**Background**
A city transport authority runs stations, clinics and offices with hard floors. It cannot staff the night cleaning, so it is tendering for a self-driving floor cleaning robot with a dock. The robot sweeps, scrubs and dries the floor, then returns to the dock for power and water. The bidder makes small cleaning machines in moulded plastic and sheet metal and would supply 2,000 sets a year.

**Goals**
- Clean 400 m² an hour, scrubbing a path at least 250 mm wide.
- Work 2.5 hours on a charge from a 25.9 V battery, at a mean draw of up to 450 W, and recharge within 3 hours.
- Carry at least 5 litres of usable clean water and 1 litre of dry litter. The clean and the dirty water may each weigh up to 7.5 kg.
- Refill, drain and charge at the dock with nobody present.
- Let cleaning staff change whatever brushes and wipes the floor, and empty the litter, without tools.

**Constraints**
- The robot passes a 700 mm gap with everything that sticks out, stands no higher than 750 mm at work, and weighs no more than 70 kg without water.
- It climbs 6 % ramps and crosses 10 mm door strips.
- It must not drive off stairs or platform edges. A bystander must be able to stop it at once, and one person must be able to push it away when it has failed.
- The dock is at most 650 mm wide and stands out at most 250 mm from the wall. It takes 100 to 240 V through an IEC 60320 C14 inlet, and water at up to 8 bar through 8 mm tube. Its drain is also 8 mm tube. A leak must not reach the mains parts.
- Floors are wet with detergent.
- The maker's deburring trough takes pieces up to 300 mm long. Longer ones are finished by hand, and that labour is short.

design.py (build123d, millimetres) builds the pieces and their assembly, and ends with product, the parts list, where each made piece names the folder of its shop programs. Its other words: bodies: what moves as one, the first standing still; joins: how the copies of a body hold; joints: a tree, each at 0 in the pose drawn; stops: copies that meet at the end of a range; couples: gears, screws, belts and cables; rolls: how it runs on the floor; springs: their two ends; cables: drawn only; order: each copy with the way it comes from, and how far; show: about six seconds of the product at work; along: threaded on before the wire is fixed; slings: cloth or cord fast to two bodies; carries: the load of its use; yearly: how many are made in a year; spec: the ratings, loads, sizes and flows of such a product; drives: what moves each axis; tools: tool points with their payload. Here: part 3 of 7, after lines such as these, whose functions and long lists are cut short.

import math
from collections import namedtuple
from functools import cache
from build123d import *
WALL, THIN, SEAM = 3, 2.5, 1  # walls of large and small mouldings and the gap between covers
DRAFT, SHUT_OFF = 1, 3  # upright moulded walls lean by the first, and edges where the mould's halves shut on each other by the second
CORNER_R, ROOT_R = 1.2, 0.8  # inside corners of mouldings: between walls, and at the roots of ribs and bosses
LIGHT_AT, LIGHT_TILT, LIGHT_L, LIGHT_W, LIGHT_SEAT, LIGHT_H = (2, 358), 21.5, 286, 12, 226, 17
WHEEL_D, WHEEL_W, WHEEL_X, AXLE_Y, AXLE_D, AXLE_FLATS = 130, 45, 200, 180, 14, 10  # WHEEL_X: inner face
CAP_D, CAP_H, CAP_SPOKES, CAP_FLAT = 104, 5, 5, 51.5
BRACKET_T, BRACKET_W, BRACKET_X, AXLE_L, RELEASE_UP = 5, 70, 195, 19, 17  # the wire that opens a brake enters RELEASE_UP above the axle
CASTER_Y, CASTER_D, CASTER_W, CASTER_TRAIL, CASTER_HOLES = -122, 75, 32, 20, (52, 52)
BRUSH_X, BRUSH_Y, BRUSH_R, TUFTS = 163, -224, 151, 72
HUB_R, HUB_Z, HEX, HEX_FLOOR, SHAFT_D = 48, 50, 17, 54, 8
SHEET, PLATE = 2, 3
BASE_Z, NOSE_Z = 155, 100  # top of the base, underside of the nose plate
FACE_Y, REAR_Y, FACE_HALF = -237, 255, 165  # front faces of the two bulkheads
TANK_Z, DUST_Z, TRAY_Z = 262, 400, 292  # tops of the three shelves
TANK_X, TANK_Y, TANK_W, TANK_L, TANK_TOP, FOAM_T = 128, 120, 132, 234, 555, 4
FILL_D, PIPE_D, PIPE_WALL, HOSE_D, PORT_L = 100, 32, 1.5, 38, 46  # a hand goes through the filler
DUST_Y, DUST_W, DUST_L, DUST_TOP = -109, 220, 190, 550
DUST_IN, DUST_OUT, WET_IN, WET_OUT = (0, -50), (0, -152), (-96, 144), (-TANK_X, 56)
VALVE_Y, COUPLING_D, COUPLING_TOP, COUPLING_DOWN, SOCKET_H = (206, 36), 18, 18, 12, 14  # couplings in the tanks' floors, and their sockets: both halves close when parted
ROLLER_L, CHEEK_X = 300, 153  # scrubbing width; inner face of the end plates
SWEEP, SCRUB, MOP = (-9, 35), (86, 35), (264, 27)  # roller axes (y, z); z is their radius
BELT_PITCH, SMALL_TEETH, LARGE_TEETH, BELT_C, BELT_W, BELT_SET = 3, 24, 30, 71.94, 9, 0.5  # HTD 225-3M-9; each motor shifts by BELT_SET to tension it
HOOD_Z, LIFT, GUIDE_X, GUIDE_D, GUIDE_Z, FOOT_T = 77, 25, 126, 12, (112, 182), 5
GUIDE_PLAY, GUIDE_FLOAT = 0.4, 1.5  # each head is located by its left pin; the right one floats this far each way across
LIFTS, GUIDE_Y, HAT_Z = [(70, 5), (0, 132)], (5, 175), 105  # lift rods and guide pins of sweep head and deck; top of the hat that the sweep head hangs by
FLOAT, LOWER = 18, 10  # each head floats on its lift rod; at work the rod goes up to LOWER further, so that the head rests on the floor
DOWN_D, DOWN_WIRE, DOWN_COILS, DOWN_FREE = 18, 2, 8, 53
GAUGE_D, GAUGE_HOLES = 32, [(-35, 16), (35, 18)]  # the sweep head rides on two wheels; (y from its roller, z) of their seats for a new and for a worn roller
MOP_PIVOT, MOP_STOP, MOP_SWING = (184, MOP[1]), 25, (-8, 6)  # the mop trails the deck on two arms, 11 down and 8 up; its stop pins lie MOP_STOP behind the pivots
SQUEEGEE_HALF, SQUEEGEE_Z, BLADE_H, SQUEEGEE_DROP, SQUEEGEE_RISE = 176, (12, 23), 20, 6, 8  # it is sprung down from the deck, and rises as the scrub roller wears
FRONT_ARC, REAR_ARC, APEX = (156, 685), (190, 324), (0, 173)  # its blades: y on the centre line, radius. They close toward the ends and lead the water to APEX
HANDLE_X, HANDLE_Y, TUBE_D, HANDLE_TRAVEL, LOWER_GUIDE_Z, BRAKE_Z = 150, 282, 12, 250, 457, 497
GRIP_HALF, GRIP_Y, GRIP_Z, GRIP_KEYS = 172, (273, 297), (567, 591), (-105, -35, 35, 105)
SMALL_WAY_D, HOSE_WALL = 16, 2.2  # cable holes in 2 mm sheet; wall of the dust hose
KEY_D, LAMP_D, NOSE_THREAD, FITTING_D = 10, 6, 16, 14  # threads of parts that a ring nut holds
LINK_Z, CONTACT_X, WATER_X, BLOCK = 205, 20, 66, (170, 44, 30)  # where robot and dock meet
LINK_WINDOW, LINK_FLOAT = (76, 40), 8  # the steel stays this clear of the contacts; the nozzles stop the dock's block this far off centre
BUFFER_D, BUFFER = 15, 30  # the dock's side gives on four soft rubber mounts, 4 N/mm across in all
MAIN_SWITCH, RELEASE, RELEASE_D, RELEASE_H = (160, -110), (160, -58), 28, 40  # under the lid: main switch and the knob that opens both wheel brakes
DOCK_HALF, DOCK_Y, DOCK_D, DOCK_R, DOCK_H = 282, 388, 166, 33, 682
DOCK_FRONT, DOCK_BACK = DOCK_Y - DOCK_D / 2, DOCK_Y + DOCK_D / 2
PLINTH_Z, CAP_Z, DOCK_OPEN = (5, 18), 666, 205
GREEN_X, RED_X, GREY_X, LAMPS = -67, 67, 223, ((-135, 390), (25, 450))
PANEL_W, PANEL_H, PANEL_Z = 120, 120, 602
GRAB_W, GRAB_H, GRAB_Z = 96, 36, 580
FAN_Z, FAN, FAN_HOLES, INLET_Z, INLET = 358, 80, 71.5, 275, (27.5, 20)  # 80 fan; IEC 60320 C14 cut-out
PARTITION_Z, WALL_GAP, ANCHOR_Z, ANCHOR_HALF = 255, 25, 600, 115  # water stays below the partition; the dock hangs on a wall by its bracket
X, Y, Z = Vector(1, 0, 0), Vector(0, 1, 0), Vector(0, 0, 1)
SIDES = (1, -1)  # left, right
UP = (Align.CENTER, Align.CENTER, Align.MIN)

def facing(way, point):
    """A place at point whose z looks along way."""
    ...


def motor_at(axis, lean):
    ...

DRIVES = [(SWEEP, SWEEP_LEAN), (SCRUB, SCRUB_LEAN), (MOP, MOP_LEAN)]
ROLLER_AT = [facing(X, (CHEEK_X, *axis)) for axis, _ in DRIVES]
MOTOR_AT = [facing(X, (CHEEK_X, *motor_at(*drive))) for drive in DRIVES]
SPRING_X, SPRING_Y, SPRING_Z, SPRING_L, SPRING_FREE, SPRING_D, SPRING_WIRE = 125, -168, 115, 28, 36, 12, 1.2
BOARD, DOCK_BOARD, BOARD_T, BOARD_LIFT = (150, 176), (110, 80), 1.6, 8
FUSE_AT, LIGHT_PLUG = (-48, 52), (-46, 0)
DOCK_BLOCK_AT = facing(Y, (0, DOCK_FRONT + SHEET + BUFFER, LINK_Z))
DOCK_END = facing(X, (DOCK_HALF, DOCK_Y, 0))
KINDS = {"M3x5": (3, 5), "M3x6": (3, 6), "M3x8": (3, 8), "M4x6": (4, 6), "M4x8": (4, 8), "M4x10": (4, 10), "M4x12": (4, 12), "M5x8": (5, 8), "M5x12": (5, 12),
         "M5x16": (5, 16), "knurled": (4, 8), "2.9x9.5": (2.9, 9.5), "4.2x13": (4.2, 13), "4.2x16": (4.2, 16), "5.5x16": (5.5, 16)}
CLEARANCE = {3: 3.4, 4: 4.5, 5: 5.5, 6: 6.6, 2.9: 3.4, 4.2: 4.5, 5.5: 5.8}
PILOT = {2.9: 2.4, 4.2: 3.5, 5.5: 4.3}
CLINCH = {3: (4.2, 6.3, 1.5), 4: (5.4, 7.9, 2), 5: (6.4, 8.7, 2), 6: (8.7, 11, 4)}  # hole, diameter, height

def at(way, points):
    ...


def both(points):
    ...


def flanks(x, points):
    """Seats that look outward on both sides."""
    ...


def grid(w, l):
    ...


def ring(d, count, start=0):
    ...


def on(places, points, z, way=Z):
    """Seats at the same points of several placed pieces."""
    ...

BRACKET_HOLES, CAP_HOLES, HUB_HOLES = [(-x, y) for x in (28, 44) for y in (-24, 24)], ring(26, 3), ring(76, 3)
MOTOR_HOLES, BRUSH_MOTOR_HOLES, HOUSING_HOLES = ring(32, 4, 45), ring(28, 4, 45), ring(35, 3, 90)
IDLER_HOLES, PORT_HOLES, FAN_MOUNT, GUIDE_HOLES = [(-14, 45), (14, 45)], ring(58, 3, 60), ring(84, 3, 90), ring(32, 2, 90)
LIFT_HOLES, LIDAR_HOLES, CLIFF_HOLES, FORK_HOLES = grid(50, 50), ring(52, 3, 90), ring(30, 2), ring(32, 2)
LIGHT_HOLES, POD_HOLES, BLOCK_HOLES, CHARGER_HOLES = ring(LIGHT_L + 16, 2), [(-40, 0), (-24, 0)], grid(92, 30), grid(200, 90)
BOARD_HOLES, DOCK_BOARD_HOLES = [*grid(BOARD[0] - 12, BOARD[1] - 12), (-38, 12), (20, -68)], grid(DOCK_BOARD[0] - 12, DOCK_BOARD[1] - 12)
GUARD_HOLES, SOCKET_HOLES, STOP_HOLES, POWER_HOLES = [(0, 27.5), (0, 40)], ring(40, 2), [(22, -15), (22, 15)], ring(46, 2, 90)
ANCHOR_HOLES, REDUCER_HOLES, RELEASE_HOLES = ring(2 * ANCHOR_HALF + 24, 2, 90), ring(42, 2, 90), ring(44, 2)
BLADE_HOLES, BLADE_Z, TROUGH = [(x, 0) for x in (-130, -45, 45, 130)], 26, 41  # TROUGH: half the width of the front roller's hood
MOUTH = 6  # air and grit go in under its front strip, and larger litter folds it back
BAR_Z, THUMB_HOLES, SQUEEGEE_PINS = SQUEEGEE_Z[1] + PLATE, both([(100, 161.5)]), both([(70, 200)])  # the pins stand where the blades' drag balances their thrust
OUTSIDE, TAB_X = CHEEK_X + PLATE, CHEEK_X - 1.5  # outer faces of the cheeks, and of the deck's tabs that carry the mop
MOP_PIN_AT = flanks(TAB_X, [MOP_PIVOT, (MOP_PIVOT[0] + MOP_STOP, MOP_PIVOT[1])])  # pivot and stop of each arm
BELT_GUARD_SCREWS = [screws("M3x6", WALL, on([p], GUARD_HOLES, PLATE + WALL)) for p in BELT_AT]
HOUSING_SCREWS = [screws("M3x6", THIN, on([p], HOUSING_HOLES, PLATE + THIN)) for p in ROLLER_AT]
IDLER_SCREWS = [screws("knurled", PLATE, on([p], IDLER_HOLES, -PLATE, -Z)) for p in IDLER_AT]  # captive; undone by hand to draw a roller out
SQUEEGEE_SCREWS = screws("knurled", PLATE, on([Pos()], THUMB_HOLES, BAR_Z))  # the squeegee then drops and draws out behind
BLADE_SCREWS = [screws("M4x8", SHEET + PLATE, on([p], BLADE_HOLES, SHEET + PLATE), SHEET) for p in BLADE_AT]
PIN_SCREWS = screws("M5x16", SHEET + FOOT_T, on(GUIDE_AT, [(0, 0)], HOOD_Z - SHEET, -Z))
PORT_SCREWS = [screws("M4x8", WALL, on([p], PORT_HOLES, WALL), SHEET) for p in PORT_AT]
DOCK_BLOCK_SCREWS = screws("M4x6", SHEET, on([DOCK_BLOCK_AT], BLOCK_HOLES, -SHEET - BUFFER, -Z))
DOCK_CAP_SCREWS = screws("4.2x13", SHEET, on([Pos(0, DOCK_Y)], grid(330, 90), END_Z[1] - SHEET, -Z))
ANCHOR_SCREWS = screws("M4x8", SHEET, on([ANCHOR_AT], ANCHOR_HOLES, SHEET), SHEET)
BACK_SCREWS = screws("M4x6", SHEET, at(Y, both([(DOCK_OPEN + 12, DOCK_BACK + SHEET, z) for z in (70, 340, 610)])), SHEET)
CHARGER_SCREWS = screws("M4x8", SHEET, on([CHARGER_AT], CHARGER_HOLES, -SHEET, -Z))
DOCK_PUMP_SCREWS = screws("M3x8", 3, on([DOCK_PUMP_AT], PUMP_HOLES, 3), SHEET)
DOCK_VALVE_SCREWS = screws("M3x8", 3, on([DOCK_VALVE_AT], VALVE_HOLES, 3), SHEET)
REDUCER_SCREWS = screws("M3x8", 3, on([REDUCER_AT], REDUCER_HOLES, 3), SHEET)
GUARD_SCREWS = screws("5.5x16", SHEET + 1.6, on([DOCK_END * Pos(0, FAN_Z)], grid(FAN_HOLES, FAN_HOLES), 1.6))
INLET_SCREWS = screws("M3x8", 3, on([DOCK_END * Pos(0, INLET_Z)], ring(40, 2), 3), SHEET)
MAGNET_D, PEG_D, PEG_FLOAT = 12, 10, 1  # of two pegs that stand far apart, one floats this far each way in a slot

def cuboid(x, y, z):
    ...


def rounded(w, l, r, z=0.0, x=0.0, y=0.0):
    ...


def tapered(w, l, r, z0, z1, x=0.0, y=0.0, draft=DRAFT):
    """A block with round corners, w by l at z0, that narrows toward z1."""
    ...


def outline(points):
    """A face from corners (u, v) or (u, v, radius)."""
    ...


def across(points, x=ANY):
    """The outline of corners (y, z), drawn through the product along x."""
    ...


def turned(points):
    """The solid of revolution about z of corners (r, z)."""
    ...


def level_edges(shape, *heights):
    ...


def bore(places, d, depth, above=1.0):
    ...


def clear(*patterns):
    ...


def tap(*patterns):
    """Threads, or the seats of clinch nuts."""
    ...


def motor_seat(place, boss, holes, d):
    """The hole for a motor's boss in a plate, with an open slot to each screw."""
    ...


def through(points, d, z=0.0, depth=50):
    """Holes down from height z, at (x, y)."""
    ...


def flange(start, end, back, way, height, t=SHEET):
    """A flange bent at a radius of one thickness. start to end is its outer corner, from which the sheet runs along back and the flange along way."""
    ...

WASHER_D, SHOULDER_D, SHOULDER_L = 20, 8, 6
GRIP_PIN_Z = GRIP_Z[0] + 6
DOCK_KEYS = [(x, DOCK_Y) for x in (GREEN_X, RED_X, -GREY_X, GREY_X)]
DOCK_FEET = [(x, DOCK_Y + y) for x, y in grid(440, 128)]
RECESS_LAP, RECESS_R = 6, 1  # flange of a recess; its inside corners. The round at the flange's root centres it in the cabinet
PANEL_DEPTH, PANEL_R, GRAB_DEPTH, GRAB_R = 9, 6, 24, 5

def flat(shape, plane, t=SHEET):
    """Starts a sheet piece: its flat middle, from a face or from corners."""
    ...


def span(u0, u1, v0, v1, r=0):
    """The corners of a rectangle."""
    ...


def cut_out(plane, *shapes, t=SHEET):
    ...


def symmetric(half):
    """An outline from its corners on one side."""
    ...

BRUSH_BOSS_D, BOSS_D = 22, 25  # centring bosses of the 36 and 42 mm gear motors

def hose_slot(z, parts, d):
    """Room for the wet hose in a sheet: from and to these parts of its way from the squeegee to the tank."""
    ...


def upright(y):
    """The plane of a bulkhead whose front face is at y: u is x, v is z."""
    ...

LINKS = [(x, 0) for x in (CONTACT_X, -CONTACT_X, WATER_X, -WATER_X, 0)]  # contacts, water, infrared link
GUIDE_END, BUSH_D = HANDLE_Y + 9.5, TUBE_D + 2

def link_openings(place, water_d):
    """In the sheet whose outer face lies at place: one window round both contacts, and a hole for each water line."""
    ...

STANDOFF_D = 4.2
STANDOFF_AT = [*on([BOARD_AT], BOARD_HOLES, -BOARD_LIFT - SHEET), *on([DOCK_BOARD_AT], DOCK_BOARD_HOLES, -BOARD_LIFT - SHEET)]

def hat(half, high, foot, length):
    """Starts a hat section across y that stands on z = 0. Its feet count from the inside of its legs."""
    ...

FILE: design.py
def make_lift_hat():
    """Spot welded on the sweep hood. It rests on the head of the float screw, and rides up its shoulder with room to every side."""
    with BuildPart() as part:
        hat(16, HAT_Z - HOOD_Z, 20, 24)
        through([(0, 0)], 7.5, HAT_Z - HOOD_Z + 1)
    return part.part


def rod(d, length, tapped_ends):
    with BuildPart() as part:
        Cylinder(d / 2, length, align=UP)
        chamfer(part.edges().filter_by(GeomType.CIRCLE), 0.5)
        bore([facing(-Z, (0, 0, 0)), Pos(0, 0, length)][:tapped_ends], 5, ROD_TAP)
    return part.part


PILLAR_D, PILLAR_L, PIN_D, PIN_L, ROD_TAP = 14, BASE_Z - NOSE_Z - 2 * PLATE, GUIDE_D - GUIDE_PLAY, 104, 13


def make_pillar():
    return rod(PILLAR_D, PILLAR_L, 2)


def make_guide_pin():
    return rod(PIN_D, PIN_L, 1)


def make_pin_foot():
    """It spreads a knock on the head over the hood's sheet."""
    return tube(40, (40 - CLEARANCE[5]) / 2, FOOT_T)


# ---------------------------------------------------------------- rollers and their housings
HOUSING_D, HOUSING_IN, HOUSING_FLANGE, HOUSING_BORE, BEARING, SEAL = 28, -21, 42, 16, (8, 22, 7), (12, 22, 7)  # 608 bearings, sealed and stainless
BEARING_Z, DOG_D, DOG_Z, DOG_PIN_Z, SHAFT_END = (-13, -6), 16, (-40, -23), -33, 26
PULLEY_Z, PULLEY_HUB, PULLEY_FLANGE, PULLEY_FACE, FLAT_W = 6, 7.5, 1.2, 10.3, 8
PULLEY_SCREW_Z, BELT_Z = PULLEY_Z + PULLEY_HUB / 2, PULLEY_Z + PULLEY_HUB + PULLEY_FLANGE + PULLEY_FACE / 2
SEAT_D, SEAT_END, DOG_PIN_HOLE = SHAFT_D + 0.009, BEARING_Z[1] + BEARING[2] - 0.5, 3.98  # m5 seat; the pin is pressed in


def drive_holes(*which):
    for k in which:
        bore([ROLLER_AT[k] * Pos(0, 0, PLATE)], HOUSING_D + 0.2, PLATE + 1)
        motor_seat(MOTOR_AT[k], BOSS_D + 2 * BELT_SET, MOTOR_HOLES, 4 + 2 * BELT_SET)
        tap(HOUSING_SCREWS[k], BELT_GUARD_SCREWS[k])


def roller_slots(*which):
    """Each roller draws out to the right through a slot."""
    for k in which:
        y, r = DRIVES[k][0]
        add(across([(y - r - 2, -5), (y + r + 2, -5), (y + r + 2, 2 * r + 2, r), (y - r - 2, 2 * r + 2, r)]), mode=Mode.SUBTRACT)
        tap(IDLER_SCREWS[k])


CHEEK_LOW, CHEEK_TOP, MOTOR_LAND = 10, HOOD_Z + 11, 22
SWEEP_Y = (SWEEP[0] - TROUGH - SHEET, SWEEP[0] + TROUGH + SHEET)
DRIVE_SIDE, IDLER_SIDE = Plane.YZ.offset(CHEEK_X), Plane.YZ.offset(-OUTSIDE)


def make_sweep_drive_cheek():
    (y0, y1), (a, z), r = SWEEP_Y, motor_at(*DRIVES[0]), MOTOR_LAND
    with BuildPart() as cheek:
        flat([(y0, CHEEK_LOW, 3), (y1, CHEEK_LOW, 3), (y1, CHEEK_TOP, 6), (a + r + 12, CHEEK_TOP, 6), (a + r, z + r, 8), (a - r, z + r, 8), (a - r, z - r, 8), (y0, z - 2 * r, 8)],
             DRIVE_SIDE, PLATE)
        drive_holes(0)
        bore(at(X, [(OUTSIDE, SWEEP[0] + y, z) for y, z in GAUGE_HOLES]), 5, PLATE + 1)
    return cheek.part


def make_sweep_idler_cheek():
    with BuildPart() as cheek:
        flat(span(*SWEEP_Y, CHEEK_LOW, CHEEK_TOP, 2), IDLER_SIDE, PLATE)
        roller_slots(0)
    return cheek.part


FLOAT_HOLE = 11  # the float screw goes up through the hood


def make_sweep_hood():
    y = SWEEP[0]
    with BuildPart() as hood:
        flat(span(-CHEEK_X, CHEEK_X, y - TROUGH + 2 * SHEET, y + TROUGH - 2 * SHEET), Plane.XY.offset(HOOD_Z - SHEET))
        for s, low in zip(SIDES, (18, 18 + MOUTH)):
            flange((-CHEEK_X, y + s * TROUGH, HOOD_Z), (CHEEK_X, y + s * TROUGH, HOOD_Z), -s * Y, -Z, HOOD_Z - low)
        through([(0, y)], PIPE_D + 0.4, HOOD_Z + 1, 4)
        through(LIFTS[:1], FLOAT_HOLE, HOOD_Z + 1, 4)
        clear(PIN_SCREWS)
        tap(PORT_SCREWS[0], *BLADE_SCREWS)
    return hood.part


DECK_Y, DECK_TAB, DECK_END, SPRAY_Y = (42, 168), (171, 219), 228, 55  # its cheeks, its tabs, its back
SPRAY_FEEDS, ROD_HOLE = both([(110, SPRAY_Y)]), 9
MOP_Y, MOP_HOOD_Z, MOP_LOW, ARM_R, PIVOT_BUSH = (236, 288), 63, 8, 13, 10  # its hood lies between the belt guard's two screws


def deck_foot():
    """The lower edge of a deck cheek. The squeegee reaches out under its step, and stops on it."""
    (y0, y1), step = DECK_Y, SQUEEGEE_Z[1] + SQUEEGEE_RISE
    return [(y0, CHEEK_LOW, 2), (130, CHEEK_LOW, 2), (130, step, 2), (y1, step, 4), (y1, CHEEK_TOP, 6)]


def make_deck_drive_cheek():
    (a, z), r = motor_at(*DRIVES[1]), MOTOR_LAND
    with BuildPart() as cheek:
        flat([*deck_foot(), (a + r + 4, CHEEK_TOP, 6), (a + r, z + r, 8), (a - r, z + r, 8), (a - r - 12, CHEEK_TOP, 6), (DECK_Y[0], CHEEK_TOP, 6)], DRIVE_SIDE, PLATE)
        drive_holes(1)
    return cheek.part


def make_deck_idler_cheek():
    with BuildPart() as cheek:
        flat([*deck_foot(), (DECK_Y[0], CHEEK_TOP, 6)], IDLER_SIDE, PLATE)
        roller_slots(1)
    return cheek.part


def make_deck_hood():
    """The lift rod stands where the floor's push on scrub roller and squeegee balances, so the guide pins carry little."""
    y0, y1, (t0, t1), inner = DECK_Y[0] + 2, DECK_Y[1], DECK_TAB, TAB_X - 3 * SHEET
    with BuildPart() as hood:
        flat(symmetric([(CHEEK_X, y0 + 2 * SHEET), (CHEEK_X, y1), (inner, y1), (inner, DECK_END - 3 * SHEET)]), Plane.XY.offset(HOOD_Z - SHEET))
        flange((-CHEEK_X, y0, HOOD_Z), (CHEEK_X, y0, HOOD_Z), Y, -Z, HOOD_Z - 18)
        flange((4 - inner, DECK_END, HOOD_Z), (inner - 4, DECK_END, HOOD_Z), -Y, -Z, 20)
        for s in SIDES:
            flange((s * TAB_X, t0, HOOD_Z), (s * TAB_X, t1, HOOD_Z), -s * X, -Z, HOOD_Z - MOP_PIVOT[1] + 10)
        bore(MOP_PIN_AT, 6.2, SHEET + 1)
        hose_slot(HOOD_Z, (0.02, 0.3), 38)
        for points, d in ((SPRAY_FEEDS, CLEARANCE[5]), (LIFTS[1:], ROD_HOLE), (SQUEEGEE_PINS, BUSH_D)):
            through(points, d, HOOD_Z + 1, 4)
        clear(PIN_SCREWS)
    return hood.part


def mop_arm():
    """The front of a mop cheek, from its top edge round the pivot to its lower edge."""
    y, z = MOP_PIVOT
    return [(MOP_Y[0] - 8, z + ARM_R + 6, 8), (y - ARM_R + 1, z + ARM_R, ARM_R - 2), (y - ARM_R + 1, z - ARM_R, ARM_R - 2)]


def arm_holes():
    """The seat of the pivot's bush, and the window whose ends meet the stop pin."""
    (y, z), r = MOP_PIVOT, SHOULDER_D / 2
    top, bottom = (z - MOP_STOP * math.sin(math.radians(angle)) + way * r for angle, way in zip(MOP_SWING, SIDES))
    bore(flanks(OUTSIDE, [MOP_PIVOT]), PIVOT_BUSH, PLATE + 1)
    add(across(span(y + MOP_STOP - r - 1.5, y + MOP_STOP + r + 1.5, bottom, top, 2)), mode=Mode.SUBTRACT)


def make_mop_drive_cheek():
    (y0, y1), (a, z), r = MOP_Y, motor_at(*DRIVES[2]), MOTOR_LAND
    with BuildPart() as cheek:
        flat([*mop_arm(), (y0 - 12, MOP_PIVOT[1] - ARM_R, 10), (y0 + 4, MOP_LOW, 10), (y1, MOP_LOW, 10), (y1, MOP_HOOD_Z + 9, 6), (a + r, z - r + 8, 6), (a + r, z + r, 8), (a - r, z + r, 8)],
             DRIVE_SIDE, PLATE)
        drive_holes(2)
        arm_holes()
    return cheek.part


def make_mop_idler_cheek():
    (y0, y1), (y, r), top = MOP_Y, MOP, MOP[1] + IDLER_HOLES[0][1] + 10
    with BuildPart() as cheek:
        flat([*mop_arm(), (y, MOP_PIVOT[1] - ARM_R), (y, 2 * r + 1), (y1, 2 * r + 1, 2), (y1, top, 6), (y0, top, 6)], IDLER_SIDE, PLATE)
        roller_slots(2)
        arm_holes()
    return cheek.part


def make_mop_hood():
    y0, y1 = MOP_Y
    with BuildPart() as hood:
        flat(span(-CHEEK_X, CHEEK_X, y0 + 2 * SHEET, y1 - 2 * SHEET), Plane.XY.offset(MOP_HOOD_Z - SHEET))
        for y, back in zip(MOP_Y, (Y, -Y)):
            flange((-CHEEK_X, y, MOP_HOOD_Z), (CHEEK_X, y, MOP_HOOD_Z), back, -Z, 13)
    return hood.part


def idler_plate(corners, tapped=()):
    with BuildPart() as plate:
        flat(symmetric(corners), Plane.XY.offset(-PLATE), PLATE)
        through([(0, 0), *IDLER_HOLES], CLEARANCE[4], 1)
        if tapped:
            through(tapped, 5, 1)
    return plate.part


def make_idler_cap():
    return idler_plate([(16, -16, 10), (22, 38), (22, 53, 6)])


def make_roller_door():
    """It shuts the slot that a brush roller draws out of. On the sweep head it carries the right gauge wheel."""
    return idler_plate([(42, CHEEK_LOW - SWEEP[1], 3), (42, 38, 6), (22, 53, 6)], [(y, z - SWEEP[1]) for y, z in GAUGE_HOLES])


SIDE_SEAL = (72, 20)

def make_side_seal():
    """It closes the sweep hood's end down to the floor."""
    with BuildPart() as seal:
        flat(span(-SIDE_SEAL[0] / 2, SIDE_SEAL[0] / 2, 0, SIDE_SEAL[1], 2), Plane.XY)
    return seal.part


GUARD_R, GUARD_Z, GUARD_WALL = 21, (8, 30), 2


def guard_body(wall=0.0):
    r = GUARD_R - wall
    body = tapered(2 * r, BELT_C + 2 * r, r - 0.5, GUARD_Z[0] - bool(wall), GUARD_Z[1] - wall, 0, BELT_C / 2)
    return body.fillet(3 - wall, body.faces().sort_by(Axis.Z)[-1].edges())


def guard_wells(wall=0.0):
    """The two wells between the belt's runs that the screws go down; with wall, their outside."""
    floor, top = PLATE + WALL - 1.5 * wall, GUARD_Z[1] + 1 - wall
    return [Pos(x, y) * turned([(0, floor), (3.3 + wall, floor), (3.7 + wall, top), (0, top)]) for x, y in GUARD_HOLES]


def make_belt_guard():
    with BuildPart() as guard:
        add(guard_body())
        add(guard_body(GUARD_WALL), mode=Mode.SUBTRACT)
        add(guard_wells(GUARD_WALL))
        add(guard_wells(), mode=Mode.SUBTRACT)
        through(GUARD_HOLES, CLEARANCE[3], GUARD_Z[0])
    return guard.part


STUB = ((12, 2), (BEARING[0] - 0.02, 15))  # (diameter, end)
STUB_TAP, END_SPRING = 7, 4  # the roller's bearing slides on the stub against a wave spring of this fitted length, which takes up 2 either way


def make_stub_axle():
    (d0, z0), (d1, z1) = STUB
    with BuildPart() as stub:
        add(turned([(0, 0), (d0 / 2, 0), (d0 / 2, z0), (d1 / 2, z0), (d1 / 2, z1 - 0.5), (d1 / 2 - 0.5, z1), (0, z1)]))
        bore([facing(-Z, (0, 0, 0))], 4, STUB_TAP)
    return stub.part


def make_bearing_housing():
    floor, top, r = BEARING_Z[1] + BEARING[2], PLATE + THIN, BEARING[1] / 2
    with BuildPart() as housing:
        add(turned([(r + 0.5, HOUSING_IN), (HOUSING_D / 2 - 0.5, HOUSING_IN), (HOUSING_D / 2, HOUSING_IN + 0.5), (HOUSING_D / 2, PLATE), (HOUSING_FLANGE / 2, PLATE),
                    (HOUSING_FLANGE / 2, top), (HOUSING_BORE / 2, top), (HOUSING_BORE / 2, floor), (r, floor), (r, HOUSING_IN + 0.5)]))
        through(HOUSING_HOLES, CLEARANCE[3], top + 1, THIN + 1)
    return housing.part


def make_dog_shaft():
    r, (z0, z1) = SHAFT_D / 2 - 0.01, DOG_Z
    with BuildPart() as shaft:
        add(turned([(0, z0), (DOG_D / 2 - 1, z0), (DOG_D / 2, z0 + 1), (DOG_D / 2, z1), (SEAL[0] / 2, z1), (SEAL[0] / 2, BEARING_Z[0]), (SEAT_D / 2, BEARING_Z[0]),
                    (SEAT_D / 2, SEAT_END), (r, SEAT_END + 0.5), (r, SHAFT_END - 0.5), (r - 0.5, SHAFT_END), (0, SHAFT_END)]))
        bore([facing(X, (DOG_D / 2, 0, DOG_PIN_Z))], DOG_PIN_HOLE, DOG_D + 1)
        add(cuboid((-5, 5), (SHAFT_D / 2 - 1, 5), (PULLEY_SCREW_Z - FLAT_W / 2, PULLEY_SCREW_Z + FLAT_W / 2)), mode=Mode.SUBTRACT)  # for the set screw
    return shaft.part


# The squeegee's chamber is 12 high and 32 wide at most, so 15 litres of air a second sweep along it at 20 m/s and up its throat at 30.
SUCTION_D, WET_HOSE_D, CUFF_Z, THROAT_WALL, GROOVE_WALL, INSERT = 25, 31, 40, 2, 3, (5, 6)


def arc_band(arc, inner, outer, z0, z1, lean=0.0):
    """A ring along a blade's arc, between two offsets from it. It narrows by lean a side from z0 to z1."""
    apex, r = arc
    return Pos(0, apex - r) * Rot(0, 0, -90) * turned([(r + inner, z0), (r + outer, z0), (r + outer - lean, z1), (r + inner + lean, z1)])


def crescent(grown, half, z0, z1):
    """The room between the two blades, grown. It narrows from z0 to z1."""
    lean = abs(z1 - z0) * math.tan(math.radians(DRAFT))
    return arc_band(FRONT_ARC, -grown, 60, z0, z1, lean) & arc_band(REAR_ARC, -60, grown, z0, z1, lean) & tapered(2 * half, 200, 5, z0, z1, *APEX, SHUT_OFF)


def squeegee_pocket(wall=0.0):
    low, top = SQUEEGEE_Z
    return crescent(wall - GROOVE_WALL - 0.2, SQUEEGEE_HALF - 14, top + 1, low + THIN - wall)


def make_squeegee_channel():
    (low, top), r = SQUEEGEE_Z, SUCTION_D / 2
    with BuildPart() as channel:
        add(crescent(GROOVE_WALL + 0.2, SQUEEGEE_HALF + 2, low, top))
        add(squeegee_pocket(), mode=Mode.SUBTRACT)
        add(Pos(*APEX) * turned([(0, low + 1), (r + THROAT_WALL + 0.3, low + 1), (r + THROAT_WALL, CUFF_Z), (0, CUFF_Z)]))
        add([Pos(x, y) * turned([(0, low + 1), (4.8, low + 1), (4.6, top), (0, top)]) for x, y in THUMB_HOLES])
        add([arc_band(arc, -0.92, 0.92, low - 1, BLADE_H, 0.09) for arc in (FRONT_ARC, REAR_ARC)], mode=Mode.SUBTRACT)  # the blades are pressed in, and pull out by hand
        add(Pos(*APEX) * turned([(0, low - 1), (r + 2.5, low - 1), (r + 0.3, low + 2), (r, CUFF_Z + 1), (0, CUFF_Z + 1)]), mode=Mode.SUBTRACT)
        chamfer(level_edges(channel, low + THIN), ROOT_R)
        through(THUMB_HOLES, INSERT[0], top, INSERT[1] + 2)
    return channel.part


NOTCH, NOTCH_AT = (6, 5), range(-140, 141, 40)  # the water gets in between the blades here; along the front blade


def blade_angle(arc):
    return 2 * math.degrees(math.asin(SQUEEGEE_HALF / arc[1]))


def curved_blade(arc, notches=()):
    (apex, r), angle, (w, h) = arc, blade_angle(arc), NOTCH
    with BuildPart() as blade:
        with BuildSketch(Pos(0, apex - r) * Rot(0, 0, 90 - angle / 2) * Rot(90, 0, 0)):
            with Locations((r, BLADE_H / 2)):
                Rectangle(SHEET, BLADE_H)
        revolve(axis=Axis((0, apex - r, 0), Z), revolution_arc=angle)
        for along in notches:
            add(Pos(0, apex - r) * Rot(0, 0, math.degrees(along / r)) * cuboid((-w / 2, w / 2), (r - 3, r + 3), (-1, h)), mode=Mode.SUBTRACT)
    return blade.part


def make_front_blade():
    return curved_blade(FRONT_ARC, NOTCH_AT)


def make_rear_blade():
    return curved_blade(REAR_ARC)


def make_squeegee_bar():
    """The deck's screw and washer go up past its notch."""
    with BuildPart() as bar:
        flat(symmetric([(10, 142.5, 4), (18, 138, 4), (96, 138, 8), (112, 154, 6), (112, 170, 6), (80, 211, 8), (58, 211, 8), (58, 153, 6)]), Plane.XY.offset(SQUEEGEE_Z[1]), PLATE)
        through(SQUEEGEE_PINS, 6.2, BAR_Z + 1)
        clear(SQUEEGEE_SCREWS)
    return bar.part


BLADE_HALF, STRIP_HALF, STRIP_H = CHEEK_X - 0.5, 149, 16


def make_plain_blade():
    with BuildPart() as part:
        flat(span(-BLADE_HALF, BLADE_HALF, -BLADE_Z, STRIP_H / 2, 1), Plane.XY)
        through(BLADE_HOLES, CLEARANCE[4], SHEET + 1)
    return part.part


def make_blade_strip():
    with BuildPart() as strip:
        flat(span(-STRIP_HALF, STRIP_HALF, -STRIP_H / 2, STRIP_H / 2, 3), Plane.XY.offset(SHEET), PLATE)
        through(BLADE_HOLES, CLEARANCE[4], SHEET + PLATE + 1)
    return strip.part


def tube(d, wall, length):
    with BuildPart() as part:
        with BuildSketch():
            Circle(d / 2)
            Circle(d / 2 - wall, mode=Mode.SUBTRACT)
        extrude(amount=length)
    return part.part


def make_bumper_spring():
    return tube(SPRING_D, SPRING_WIRE, SPRING_L)


ROD_Z = HAT_Z + FLOAT
DOWN_L = ROD_Z - SHEET - HOOD_Z  # between the deck's hood and the flange of the spring's guide


def make_deck_spring():
    return tube(DOWN_D, DOWN_WIRE, DOWN_L)


STUB_DOWN, PORT_FLANGE = 8, 70


def make_hose_port():
    with BuildPart() as port:
        add(turned([(PIPE_D / 2 + 0.7, 0), (PORT_FLANGE / 2, 0), (PORT_FLANGE / 2, WALL), (HOSE_D / 2 + 0.4, WALL, CORNER_R),
                    (HOSE_D / 2 - 0.1, PORT_L - 1), (HOSE_D / 2 - 0.8, PORT_L), (PIPE_D / 2 + 0.2, PORT_L)]))
        through(PORT_HOLES, CLEARANCE[4], WALL + 1, WALL + 2)
    return port.part


# ---------------------------------------------------------------- side brush
HUB_TOP, COUPLER_L, COUPLER_BORE, COUPLER_SCREW = 74, 44, 17, 36


def make_brush_coupler():
    with BuildPart() as coupler:
        with BuildSketch():
            RegularPolygon(HEX / 2, 6, major_radius=False)
        extrude(amount=COUPLER_L)
        through([(0, 0)], SHAFT_D + 0.02, COUPLER_L, COUPLER_BORE)
        bore([facing(Y, (0, HEX / 2, COUPLER_SCREW))], 4, HEX / 2)
    return coupler.part


def make_brush_hub():
    with BuildPart() as hub:
        add(turned([(0, HUB_Z - 1.5), (8, HUB_Z - 1.5), (8.5, HUB_Z, ROOT_R), (HUB_R, HUB_Z), (HUB_R, HUB_Z + THIN), (12.3, HUB_Z + THIN, CORNER_R), (12, HUB_TOP), (0, HUB_TOP)]))
        for z, play in ((HEX_FLOOR, 0.05), (HUB_TOP, 0.25)):  # the keyed socket
            with BuildSketch(Plane.XY.offset(z)):
                RegularPolygon(HEX / 2 + play, 6, major_radius=False)
        loft(mode=Mode.SUBTRACT)
        through([(0, 0)], MAGNET_D + 0.1, HEX_FLOOR, 3)
        through(HUB_HOLES, CLEARANCE[2.9], HEX_FLOOR)
    return hub.part


# ---------------------------------------------------------------- tanks and dust box
TANK_FLOOR, TANK_WALL, FILL_Y = TANK_Z + FOAM_T, 4, 45
BEADS_Z, BEAD_R, BEAD_DEPTH = (340, 410, 480), 14, 6  # they keep the flanks from bulging
PIPE_TOP, RETURN_PITCH, SPIGOT_L = 503, 46, 8
STANDPIPE_L = PIPE_TOP - TANK_Z + STUB_DOWN
RETURN_AT = [Pos(*pipe, PIPE_TOP) * Rot(0, 0, angle) for pipe, angle in ((WET_IN, 108), (WET_OUT, 90))]  # both pipes end facing down: into a debris basket, and onto a ball float
BALL_D, BALL_SEAT, BALL_TRAVEL, FILL_FLOAT_Z, FILL_TRAVEL = 38, -SPIGOT_L - 3, 30, 488, 12  # each float shuts about 10 above its tank's full sensor


def tank_body(wall=0.0):
    with BuildPart() as body:
        with Locations((0, 0, TANK_FLOOR + wall)):
            Box(TANK_W - 2 * wall, TANK_L - 2 * wall, TANK_TOP - TANK_FLOOR - 2 * wall, align=UP)
        fillet(body.edges(), 12 - wall)
        bore(at(Y, both([(TANK_W / 2 + BEAD_R - BEAD_DEPTH, TANK_L / 2, z) for z in BEADS_Z])), 2 * (BEAD_R + wall), TANK_L + 1)
    return body.part


CLEAN_HOLES = [(0, y - TANK_Y, COUPLING_D) for y in VALVE_Y]
DIRTY_HOLES = [CLEAN_HOLES[0], *((x + TANK_X, y - TANK_Y, PIPE_D) for x, y in (WET_IN, WET_OUT))]


def tank(holes):
    with BuildPart() as part:
        add(tank_body())
        add(tank_body(TANK_WALL), mode=Mode.SUBTRACT)
        through([(0, FILL_Y)], FILL_D, TANK_TOP + 1, 10)
        for x, y, d in holes:
            through([(x, y)], d, TANK_FLOOR + 10)
    return part.part


def make_clean_tank():
    return tank(CLEAN_HOLES)


def make_dirty_tank():
    return tank(DIRTY_HOLES)


def make_standpipe():
    return tube(PIPE_D, PIPE_WALL, STANDPIPE_L)


DUST_FLOOR, DUST_PIPES = DUST_Z + FOAM_T, ((DUST_IN, 96), (DUST_OUT, 18))  # dust enters high in the bag, through a flap
DUST_SEAL = 3
DUST_LID_Z = DUST_TOP + DUST_SEAL - 1  # as the suction draws the lid down on its seal


def dust_body(wall=0.0):
    return tapered(DUST_W - 2 * wall, DUST_L - 2 * wall, 19 - wall, DUST_TOP + bool(wall), DUST_FLOOR + wall, 0, DUST_Y)


def dust_rim(z0, z1):
    return tapered(DUST_W + 2 * WALL, DUST_L + 2 * WALL, 19 + WALL, z0, z1, 0, DUST_Y)


def make_dust_box():
    r = PIPE_D / 2
    with BuildPart() as box:
        add(dust_body())
        fillet(level_edges(box, DUST_FLOOR), CORNER_R + WALL)
        add(dust_rim(DUST_TOP, DUST_TOP - THIN))
        fillet(edges(Select.NEW), CORNER_R)
        add(dust_body(WALL), mode=Mode.SUBTRACT)
        fillet(level_edges(box, DUST_FLOOR + WALL), CORNER_R)
        for (x, y), h in DUST_PIPES:  # the bag sits on one pipe, the filter on the other
            lean = h * math.tan(math.radians(0.6))
            add(Pos(x, y, DUST_FLOOR) * turned([(0, -10), (r - 0.3, -10), (r, 0), (r, WALL), (r - lean, h), (0, h)]))
            fillet([e for e in level_edges(box, DUST_FLOOR, DUST_FLOOR + WALL) if math.dist(tuple(e @ 0)[:2], (x, y)) < r + 0.1], ROOT_R)
            add(Pos(x, y, DUST_FLOOR) * turned([(0, -11), (r - 2.2, -11), (r - 2.4 - lean, h + 1), (0, h + 1)]), mode=Mode.SUBTRACT)
    return box.part


def make_dust_lid():
    with BuildPart() as lid:
        add(dust_rim(DUST_LID_Z + THIN, DUST_LID_Z))
        add(tapered(DUST_W - 6.6, DUST_L - 6.6, 15.7, DUST_LID_Z, DUST_LID_Z - 10, 0, DUST_Y))
        add(tapered(DUST_W - 11, DUST_L - 11, 13.5, DUST_LID_Z - 11, DUST_LID_Z, 0, DUST_Y), mode=Mode.SUBTRACT)
        fillet([e for e in level_edges(lid, DUST_LID_Z) if abs((e @ 0).X) < DUST_W / 2 and abs((e @ 0).Y - DUST_Y) < DUST_L / 2], CORNER_R)
        add([tapered(2.3, DUST_L, 1, DUST_LID_Z + THIN, DUST_LID_Z + 18, x, DUST_Y) for x in (-55, 0, 55)])  # ribs against the suction, and to lift it by
        fillet([e for e in level_edges(lid, DUST_LID_Z + THIN) if abs((e @ 0).X) < DUST_W / 3], ROOT_R)
    return lid.part


def make_dust_seal():
    with BuildPart() as seal:
        with BuildSketch():
            RectangleRounded(DUST_W + 2 * WALL, DUST_L + 2 * WALL, 19 + WALL)
            RectangleRounded(DUST_W - 4, DUST_L - 4, 17, mode=Mode.SUBTRACT)  # clear of the round at the root of the lid's spigot
        extrude(amount=DUST_SEAL)
    return seal.part


def foam(length):
    with BuildPart() as strip:
        flat(span(-length / 2, length / 2, -8, 8, 2), Plane.XY, FOAM_T)
    return strip.part


def make_foam_strip():
    return foam(100)


def make_battery_pad():
    return foam(46)


GASKET_T = 2


def make_gasket():
    """A lip that the pipe of a tank or of the dust box stretches by 5 %."""
    return tube(PIPE_D + 17, 9.3, GASKET_T)


# ---------------------------------------------------------------- handle and docking faces
TUBE_Z, TUBE_WALL, BUSH_L = (190, GRIP_Z[1] - 4.5), 2, 8
LEAD_D, LEAD_Z = 3.5, GRIP_PIN_Z + 9
STOP_PIN_Z = LOWER_GUIDE_Z - SHEET - 3 - HANDLE_TRAVEL  # the pin stops on the flange of the lower bush
LINK_D, LINK_PRESS, NOZZLE_D, NOZZLE_BORE, NOZZLE_TAP, PAD = 12, 12.08, 8, 5, (8, 10), (20, 3)  # pads and nozzles are knurled where they sit in the acetal
LINK_GAP = DOCK_FRONT + BUFFER - REAR_Y - BLOCK[2]  # between the two blocks
NOZZLE_Z, CONTACT_TAIL = (-LINK_GAP - 12, 9 - BUFFER, BLOCK[2] + 2), BLOCK[2] + 12  # tip, shoulder, tail


def make_handle_tube():
    with BuildPart() as part:
        add(tube(TUBE_D, TUBE_WALL, TUBE_Z[1] - TUBE_Z[0]))
        bore([facing(X, (TUBE_D / 2, 0, STOP_PIN_Z - TUBE_Z[0])), facing(Y, (0, TUBE_D / 2, GRIP_PIN_Z - TUBE_Z[0]))], 3, TUBE_D + 1)
        bore([facing(X, (TUBE_D / 2, 0, LEAD_Z - TUBE_Z[0]))], LEAD_D, TUBE_D + 1)
    return part.part


BLOCK_TAP = 13


def make_link_block():
    with BuildPart() as block:
        Box(*BLOCK, align=UP)
        through(LINKS, LINK_D, BLOCK[2])
        bore(on([Pos()], BLOCK_HOLES, 0, -Z), 4, BLOCK_TAP)
    return block.part


def make_contact_pad():
    r = LINK_PRESS / 2
    with BuildPart() as pad:
        add(turned([(0, 0), (r - 0.5, 0), (r, 0.5), (r, BLOCK[2]), (PAD[0] / 2, BLOCK[2]), (PAD[0] / 2, BLOCK[2] + PAD[1]), (0, BLOCK[2] + PAD[1])]))
        bore([facing(-Z, (0, 0, 0))], 5, ROD_TAP)
    return pad.part


def make_dock_nozzle():
    (tip, shoulder, tail), r, small = NOZZLE_Z, LINK_PRESS / 2, NOZZLE_D / 2 - 0.05
    with BuildPart() as nozzle:
        add(turned([(NOZZLE_BORE / 2, tip), (small - 0.8, tip), (small, tip + 2), (small, shoulder), (r - 0.5, shoulder), (r, shoulder + 0.5), (r, tail), (NOZZLE_BORE / 2, tail)]))
        through([(0, 0)], NOZZLE_TAP[0], tail, NOZZLE_TAP[1])  # for a push-in fitting
    return nozzle.part


# ---------------------------------------------------------------- dock cabinet
def make_dock_cabinet():
    with BuildPart() as cabinet:
        with BuildSketch(Plane.XY.offset(PLINTH_Z[1])):
            with Locations((0, DOCK_Y)):
                RectangleRounded(2 * DOCK_HALF, DOCK_D, DOCK_R)
                RectangleRounded(2 * (DOCK_HALF - SHEET), DOCK_D - 2 * SHEET, DOCK_R - SHEET, mode=Mode.SUBTRACT)
            with Locations((0, DOCK_BACK)):
                Rectangle(2 * DOCK_OPEN, 10, mode=Mode.SUBTRACT)
        extrude(amount=CAP_Z - PLINTH_Z[1])
        lap = 2 * (RECESS_LAP - RECESS_R)
        for place, w, h, r in ((PANEL_AT, PANEL_W - lap, PANEL_H - lap, PANEL_R + RECESS_R), *((p, GRAB_W - lap, GRAB_H - lap, GRAB_R + RECESS_R) for p in GRAB_AT), (INLET_AT, *INLET, 2)):
            cut_out(Plane(place).offset(-SHEET), span(-w / 2, w / 2, -h / 2, h / 2, r))
        bore([DOCK_FAN_AT], FAN - 4, SHEET + 1)
        link_openings(DOCK_BLOCK_AT * Pos(0, 0, -BUFFER), NOZZLE_D + 2 * LINK_FLOAT)
        clear(GUARD_SCREWS, DOCK_BLOCK_SCREWS)
        tap(INLET_SCREWS, BACK_SCREWS)
    return cabinet.part


PANEL_AT, GRAB_AT = facing(-Y, (0, DOCK_FRONT, PANEL_Z)), flanks(DOCK_HALF, [(DOCK_Y, GRAB_Z)])
DOCK_FAN_AT, INLET_AT = DOCK_END * Pos(0, FAN_Z), DOCK_END * Pos(0, INLET_Z)


def make_dock_end_plate():
    """Spot welded into the cabinet at top and bottom."""
    half, deep = DOCK_HALF - 2 * SHEET, DOCK_D / 2 - SHEET
    with BuildPart() as plate:
        flat(span(-half, half, 3 * SHEET - deep, deep - 3 * SHEET, DOCK_R - 4), Plane.XY)
        for s in SIDES:
            for d in SIDES:
                flange((d * 80, s * deep, 0), (d * 245, s * deep, 0), -s * Y, Z, 20)
        through([(x, 0) for x, _ in DOCK_KEYS], 36, SHEET + 1, 4)
        through([(-x, y - DOCK_Y) for x, y in LAMPS], SMALL_WAY_D, SHEET + 1, 4)
        through([(x, y - DOCK_Y) for x, y in DOCK_FEET], CLINCH[6][0], SHEET + 1, 4)
        through([(p.position.X, p.position.Y - DOCK_Y) for p in DOCK_CAP_SCREWS.seats], CLEARANCE[4.2], SHEET + 1, 4)
    return plate.part


PARTITION_WAYS = [(-150, DOCK_Y + 5), (-70, DOCK_Y + 5)]


def make_dock_partition():
    """Spot welded into the cabinet between water and mains."""
    half, deep = DOCK_HALF - SHEET - 0.5, DOCK_D / 2 - SHEET
    with BuildPart() as plate:
        flat(span(-half, half, DOCK_Y + 3 * SHEET - deep, DOCK_Y + deep - 3 * SHEET, DOCK_R - 4), Plane.XY.offset(PARTITION_Z - SHEET))
        for s in SIDES:
            flange((-245, DOCK_Y + s * deep, PARTITION_Z), (245, DOCK_Y + s * deep, PARTITION_Z), -s * Y, -Z, 20)
        through(PARTITION_WAYS, SMALL_WAY_D, PARTITION_Z + 1)
    return plate.part


def make_wall_bracket():
    """Its keyholes drop over two 5 mm screws in the wall."""
    with BuildPart() as bracket:
        hat(ANCHOR_HALF, WALL_GAP, 22, 40)
        with BuildSketch(Plane.XY.offset(WALL_GAP)):
            with Locations(*ring(2 * ANCHOR_HALF - 60, 2, 90)):
                SlotCenterToCenter(12, CLEARANCE[5])
                with Locations((6, 0)):
                    Circle(5.5)
        extrude(amount=-SHEET, mode=Mode.SUBTRACT)
        through(ANCHOR_HOLES, CLEARANCE[4], SHEET + 1)
    return bracket.part


WALL_STOPS = at(Y, both([(170, DOCK_BACK + SHEET, 130)]))  # they and the bracket take the push of docking between them
BULKHEADS = [facing(Y, (s * 30, DOCK_BACK + SHEET, 75)) * Rot(0, 0, 90 - 90 * s) for s in SIDES]  # their elbows lead the tubes along the wall


def make_dock_back_panel():
    """It carries charger, board, pump, valve and pressure reducer."""
    with BuildPart() as panel:
        flat(span(-DOCK_OPEN - 24, DOCK_OPEN + 24, PLINTH_Z[1] + 8, CAP_Z - 8, 8), upright(DOCK_BACK))
        cut_out(upright(DOCK_BACK), *(span(-180, -70, z, z + 5, 2) for z in range(300, 400, 14)))
        bore(STANDOFF_AT[len(BOARD_HOLES):], STANDOFF_D, 1, SHEET + 1)
        bore(WALL_STOPS, CLINCH[6][0], SHEET + 1)
        bore(BULKHEADS, FITTING_D + 0.5, SHEET + 1)
        clear(BACK_SCREWS, CHARGER_SCREWS)
        tap(DOCK_PUMP_SCREWS, DOCK_VALVE_SCREWS, REDUCER_SCREWS, ANCHOR_SCREWS)
    return panel.part


# ---------------------------------------------------------------- circuit boards
LIGHT_BOARD = (LIGHT_L + 26, 16)


def board(size, holes):
    with BuildPart() as part:
        flat(span(-size[0] / 2, size[0] / 2, -size[1] / 2, size[1] / 2), Plane.XY, BOARD_T)
        through(holes, 3.2, BOARD_T + 1)
    return part.part


def make_power_board():
    with BuildPart() as part:
        add(board(BOARD, BOARD_HOLES))
        through([FUSE_AT], 2.4, BOARD_T + 1)  # the fuse holder's peg
    return part.part


def make_dock_board():
    return board(DOCK_BOARD, DOCK_BOARD_HOLES)


def make_light_board():
    return board(LIGHT_BOARD, LIGHT_HOLES)


# ---------------------------------------------------------------- bought parts
def round_part(*profile):
    with BuildPart() as part:
        add(turned(list(profile)))
    return part.part


def stack(*steps, bore_d=0.0):
    """A round part from (diameter, z) steps; the first gives only its z."""
    profile = [(bore_d / 2, steps[0])]
    for d, z in steps[1:]:
        profile += [(d / 2, profile[-1][1]), (d / 2, z)]
    return round_part(*profile, (bore_d / 2, profile[-1][1]))


HEADS = {3: (5.7, 1.65, 2), 4: (7.6, 2.2, 2.5), 5: (9.5, 2.75, 3), 2.9: (5.5, 2.4, 2), 4.2: (8, 3.5, 3), 5.5: (10.4, 4.5, 4)}


def make_screw(kind):
    d, length = KINDS[kind]
    if kind == "knurled":
        return stack(-length, (d, 0), (16, 8))
    head, high, key = HEADS[d]
    tip = 0.8 * d if d in PILOT else 0.12 * d
    with BuildPart() as screw:
        add(turned([(0, -length), (d * (0.1 if d in PILOT else 0.38), -length), (d / 2, tip - length), (d / 2, 0), (head / 2, 0), (head / 2, 0.2 * high),
                    (0.43 * head, 0.62 * high), (0.28 * head, high), (0, high)]))
        with BuildSketch(Plane.XY.offset(high)):
            RegularPolygon(key / 2, 6, major_radius=False)
        extrude(amount=-0.6 * high, mode=Mode.SUBTRACT)
    return screw.part


def make_nut(d, flats, high, nylon=0):
    with BuildPart() as nut:
        with BuildSketch():
            RegularPolygon(flats / 2, 6, major_radius=False)
            Circle(d / 2, mode=Mode.SUBTRACT)
        extrude(amount=high)
        if nylon:
            add(stack(high, (flats - 1, high + nylon), bore_d=d))
    return nut.part


def make_clinch_nut(d):
    hole, body, high = CLINCH[d]
    return stack(-0.9, (hole, 0), (body, high), bore_d=d)


def make_grommet(hole, sheet):
    return stack(-sheet - 2, (hole + 1.4, -sheet), (hole, 0), (hole + 4, 2), bore_d=hole - 4)


def make_friction_sleeve():
    return stack(-SHEET - 2, (BUSH_D + 3, -SHEET), (BUSH_D, 0), (BUSH_D + 3, 2), bore_d=TUBE_D - 0.3)


def ring_nut(d, high):
    return stack(-high, (d + 4 + d // 16, 0), bore_d=d)


def make_hub_stator():
    with BuildPart() as stator:
        add(stack(-AXLE_L, (AXLE_D, BRACKET_X - WHEEL_X), (2 * RELEASE_UP + 10, -1), (20, 6), (96, 35), bore_d=7))
        add([cuboid((s * AXLE_FLATS / 2 + min(s, 0) * 5, s * AXLE_FLATS / 2 + max(s, 0) * 5), (-9, 9), (-AXLE_L - 1, BRACKET_X - WHEEL_X)) for s in SIDES], mode=Mode.SUBTRACT)
    return stator.part


def make_hub_rotor():
    r, face = WHEEL_D / 2, WHEEL_W - 1
    with BuildPart() as rotor:
        add(turned([(10.05, 0), (r, 0, 8), (r, WHEEL_W, 11), (CAP_D / 2 + 0.5, WHEEL_W), (CAP_D / 2 + 0.5, face), (0, face), (0, 35.2), (48.5, 35.2), (48.5, 5.8), (10.05, 5.8)]))
        through(CAP_HOLES, 3, face, 7)
    return rotor.part


def make_release_body():
    """It drops through the rim, and its flange is screwed down on it."""
    with BuildPart() as body:
        add([case(56, 24, 0, 3), stack(-RELEASE_H, (RELEASE_D, 0))])
        through([(0, 0)], SHAFT_D + 0.06, 3, 17)
        through([(0, 0)], 14.2, -5.9, 8.2)
        through(RELEASE_HOLES, CLEARANCE[4], 3, 4)
    return body.part


def make_release_knob():
    with BuildPart() as knob:
        add([stack(-14, (14, -6), (SHAFT_D, 3.2), (20, 9)), case(10, 34, 6, 17, r=4)])
    return knob.part


def make_gauge_stud():
    with BuildPart() as stud:
        add(stack(-PLATE, (5, 0), (10, 2), (6, 12.2), (10, 15)))
        with BuildSketch(Plane.XY.offset(15)):
            RegularPolygon(1.5, 6, major_radius=False)
        extrude(amount=-2.5, mode=Mode.SUBTRACT)
    return stud.part


def make_gauge_wheel():
    return round_part((3.03, 2.1), (GAUGE_D / 2, 2.1, 2), (GAUGE_D / 2, 12.1, 2), (3.03, 12.1))


CASTER_AXLE = (0, CASTER_TRAIL, CASTER_D / 2 - NOSE_Z)


def make_caster_plate():
    with BuildPart() as plate:
        flat(span(-34, 34, -34, 34, 6), Plane.XY.offset(-THIN), THIN)
        through(grid(*CASTER_HOLES), CLEARANCE[5], 1)
        add(stack(-18, (18, -15.2), (10, -8), (46, -THIN)))
    return plate.part


def make_caster_fork():
    half, (_, y, z) = CASTER_W / 2 + 1, CASTER_AXLE
    with BuildPart() as fork:
        add(stack(-15, (50, -8.2), bore_d=10.1))
        for x in (half, -half - THIN):
            add(across([(-14, -14), (14, -14), (y + 16, z - 11, 9), (y - 10, z - 11, 9)], (x, x + THIN)))
        add(facing(X, CASTER_AXLE) * stack(-half - 4, (13, -half - 1), (8, half + 1), (13, half + 4)))
    return fork.part


def make_caster_wheel():
    w, r = CASTER_W / 2, CASTER_D / 2
    return round_part((4.05, -w - 0.8), (9, -w - 0.8), (9, -w), (r, -w, 5), (r, w, 5), (9, w), (9, w + 0.8), (4.05, w + 0.8))


BRUSH_MOTOR_L, ROLLER_MOTOR_L = 96.5, 108.5


def make_gear_motor(d, length, boss, holes, thread):
    with BuildPart() as motor:
        add(stack(-length, (d - 8, 3 - length), (d - 0.2, -40), (d, 0), (boss, 2.5)))
        through([(0, 0)], SHAFT_D + 0.06, 3, 24)
        through([(0, 0)], 14.2, -11.9, 8.2)
        through(holes, thread, 0, thread + 4)
    return motor.part


def make_motor_shaft(length):
    with BuildPart() as shaft:
        add(stack(-20, (14, -12), (SHAFT_D, length)))
        add(cuboid((-5, 5), (SHAFT_D / 2 - 1, 5), (5.5, length + 1)), mode=Mode.SUBTRACT)
    return shaft.part


def tip_radius(teeth):
    return teeth * BELT_PITCH / (2 * math.pi) - 0.38

def make_pulley(teeth, hub, rim):
    """With one of its two set screws."""
    r, z0, z1 = tip_radius(teeth), BELT_Z - PULLEY_FACE / 2, BELT_Z + PULLEY_FACE / 2
    with BuildPart() as pulley:
        add(stack(PULLEY_Z, (hub, z0 - PULLEY_FLANGE), (rim, z0), (2 * r, z1), (rim, z1 + PULLEY_FLANGE), bore_d=SHAFT_D + 0.02))
        through(ring(2 * r - 0.5, teeth), 1.9, z1, z1 - z0)
        bore([facing(Y, (0, hub / 2, PULLEY_SCREW_Z))], 4, hub / 2)
    return pulley.part


def make_belt():
    """Round the roller's pulley at the origin and the motor's on +y."""
    def loop(more):
        a, b = tip_radius(LARGE_TEETH) + more, tip_radius(SMALL_TEETH) + more
        s = (a - b) / BELT_C
        c = math.sqrt(1 - s * s)
        p, q = Vector(a * c, a * s), Vector(b * c, BELT_C + b * s)
        m, n = Vector(-p.X, p.Y), Vector(-q.X, q.Y)
        return Wire([Edge.make_line(p, q), Edge.make_three_point_arc(q, (0, BELT_C + b), n), Edge.make_line(n, m), Edge.make_three_point_arc(m, (0, -a), p)])
    with BuildPart() as belt:
        extrude(Pos(0, 0, BELT_Z - BELT_W / 2) * Face(loop(1.4), [loop(0)]), amount=BELT_W, dir=Z)
    return belt.part


ROLLER_Z = (ROLLER_L / 2 - CHEEK_X, -ROLLER_L / 2 - CHEEK_X)  # drive end, idler end


def make_roller(radius, rows=0):
    """A core with a drive socket and a bearing seat, under twisted rows of tufts or a plain pile. These stand 2 further out until the floor bends them."""
    near, far = ROLLER_Z
    with BuildPart() as roller:
        if rows:
            star = [(r * math.cos(a), r * math.sin(a)) for k in range(rows) for r, d in ((20, -0.2), (radius, -0.13), (radius, 0.13), (20, 0.2)) for a in [2 * math.pi * k / rows + d]]
            add(Solid.extrude_linear_with_rotation(Pos(0, 0, far + 1) * outline(star), (0, 0, 0), Z * (ROLLER_L - 2), 360 / rows))
        add(stack(far, (42 if rows else 2 * radius, near)))
        for d, z in ((HOUSING_D + 3, DOG_Z[1] - 0.5), (DOG_D + 0.2, DOG_Z[0])):
            through([(0, 0)], d, near, near - z)
        add(cuboid((-13.5, 13.5), (-2.1, 2.1), (DOG_PIN_Z - 4, near)), mode=Mode.SUBTRACT)
        through([(0, 0)], BEARING[1] - 0.05, far + BEARING[2], 10)
        for d, depth in ((17, 1), (BEARING[0] + 2, 8)):  # clear of the inner ring, and of the stub's tip
            through([(0, 0)], d, far + BEARING[2] + depth, 10)
    return roller.part


def make_bristle_ring():
    """Each tuft is one wedge."""
    with BuildPart() as brush:
        add(turned([(42, HUB_Z - 8), (BRUSH_R - 2, 0), (BRUSH_R, 5), (46, HUB_Z - 2), (42, HUB_Z - 2)]))
        add([Rot(0, 0, 360 * k / TUFTS) * Solid.extrude(outline([(56, 0), (BRUSH_R + 3, -1.8), (BRUSH_R + 3, 1.8)]), Z * HUB_Z).moved(Pos(0, 0, -1)) for k in range(TUFTS)], mode=Mode.SUBTRACT)
        add(stack(HUB_Z - 9, (94, HUB_Z), bore_d=58))
        through(HUB_HOLES, PILOT[2.9], HUB_Z, 12)
    return brush.part


def footed(foot, t, holes, d, *bodies):
    """A unit on a foot plate (w, l) with screw holes; bodies are solids on it."""
    with BuildPart() as unit:
        flat(span(-foot[0] / 2, foot[0] / 2, -foot[1] / 2, foot[1] / 2, 3), Plane.XY, t)
        add(list(bodies))
        through(holes, CLEARANCE[d], t + 1, t + 2)
    return unit.part


def case(w, l, z0, z1, x=0.0, y=0.0, r=3):
    return Solid.extrude(Face(rounded(w, l, r, z0, x, y)), Z * (z1 - z0))


def make_fork_sensor():
    return footed((40, 10), 2, FORK_HOLES, 3, *(case(5, 8, 1, 14, x, r=1) for x in (-7.5, 7.5)))
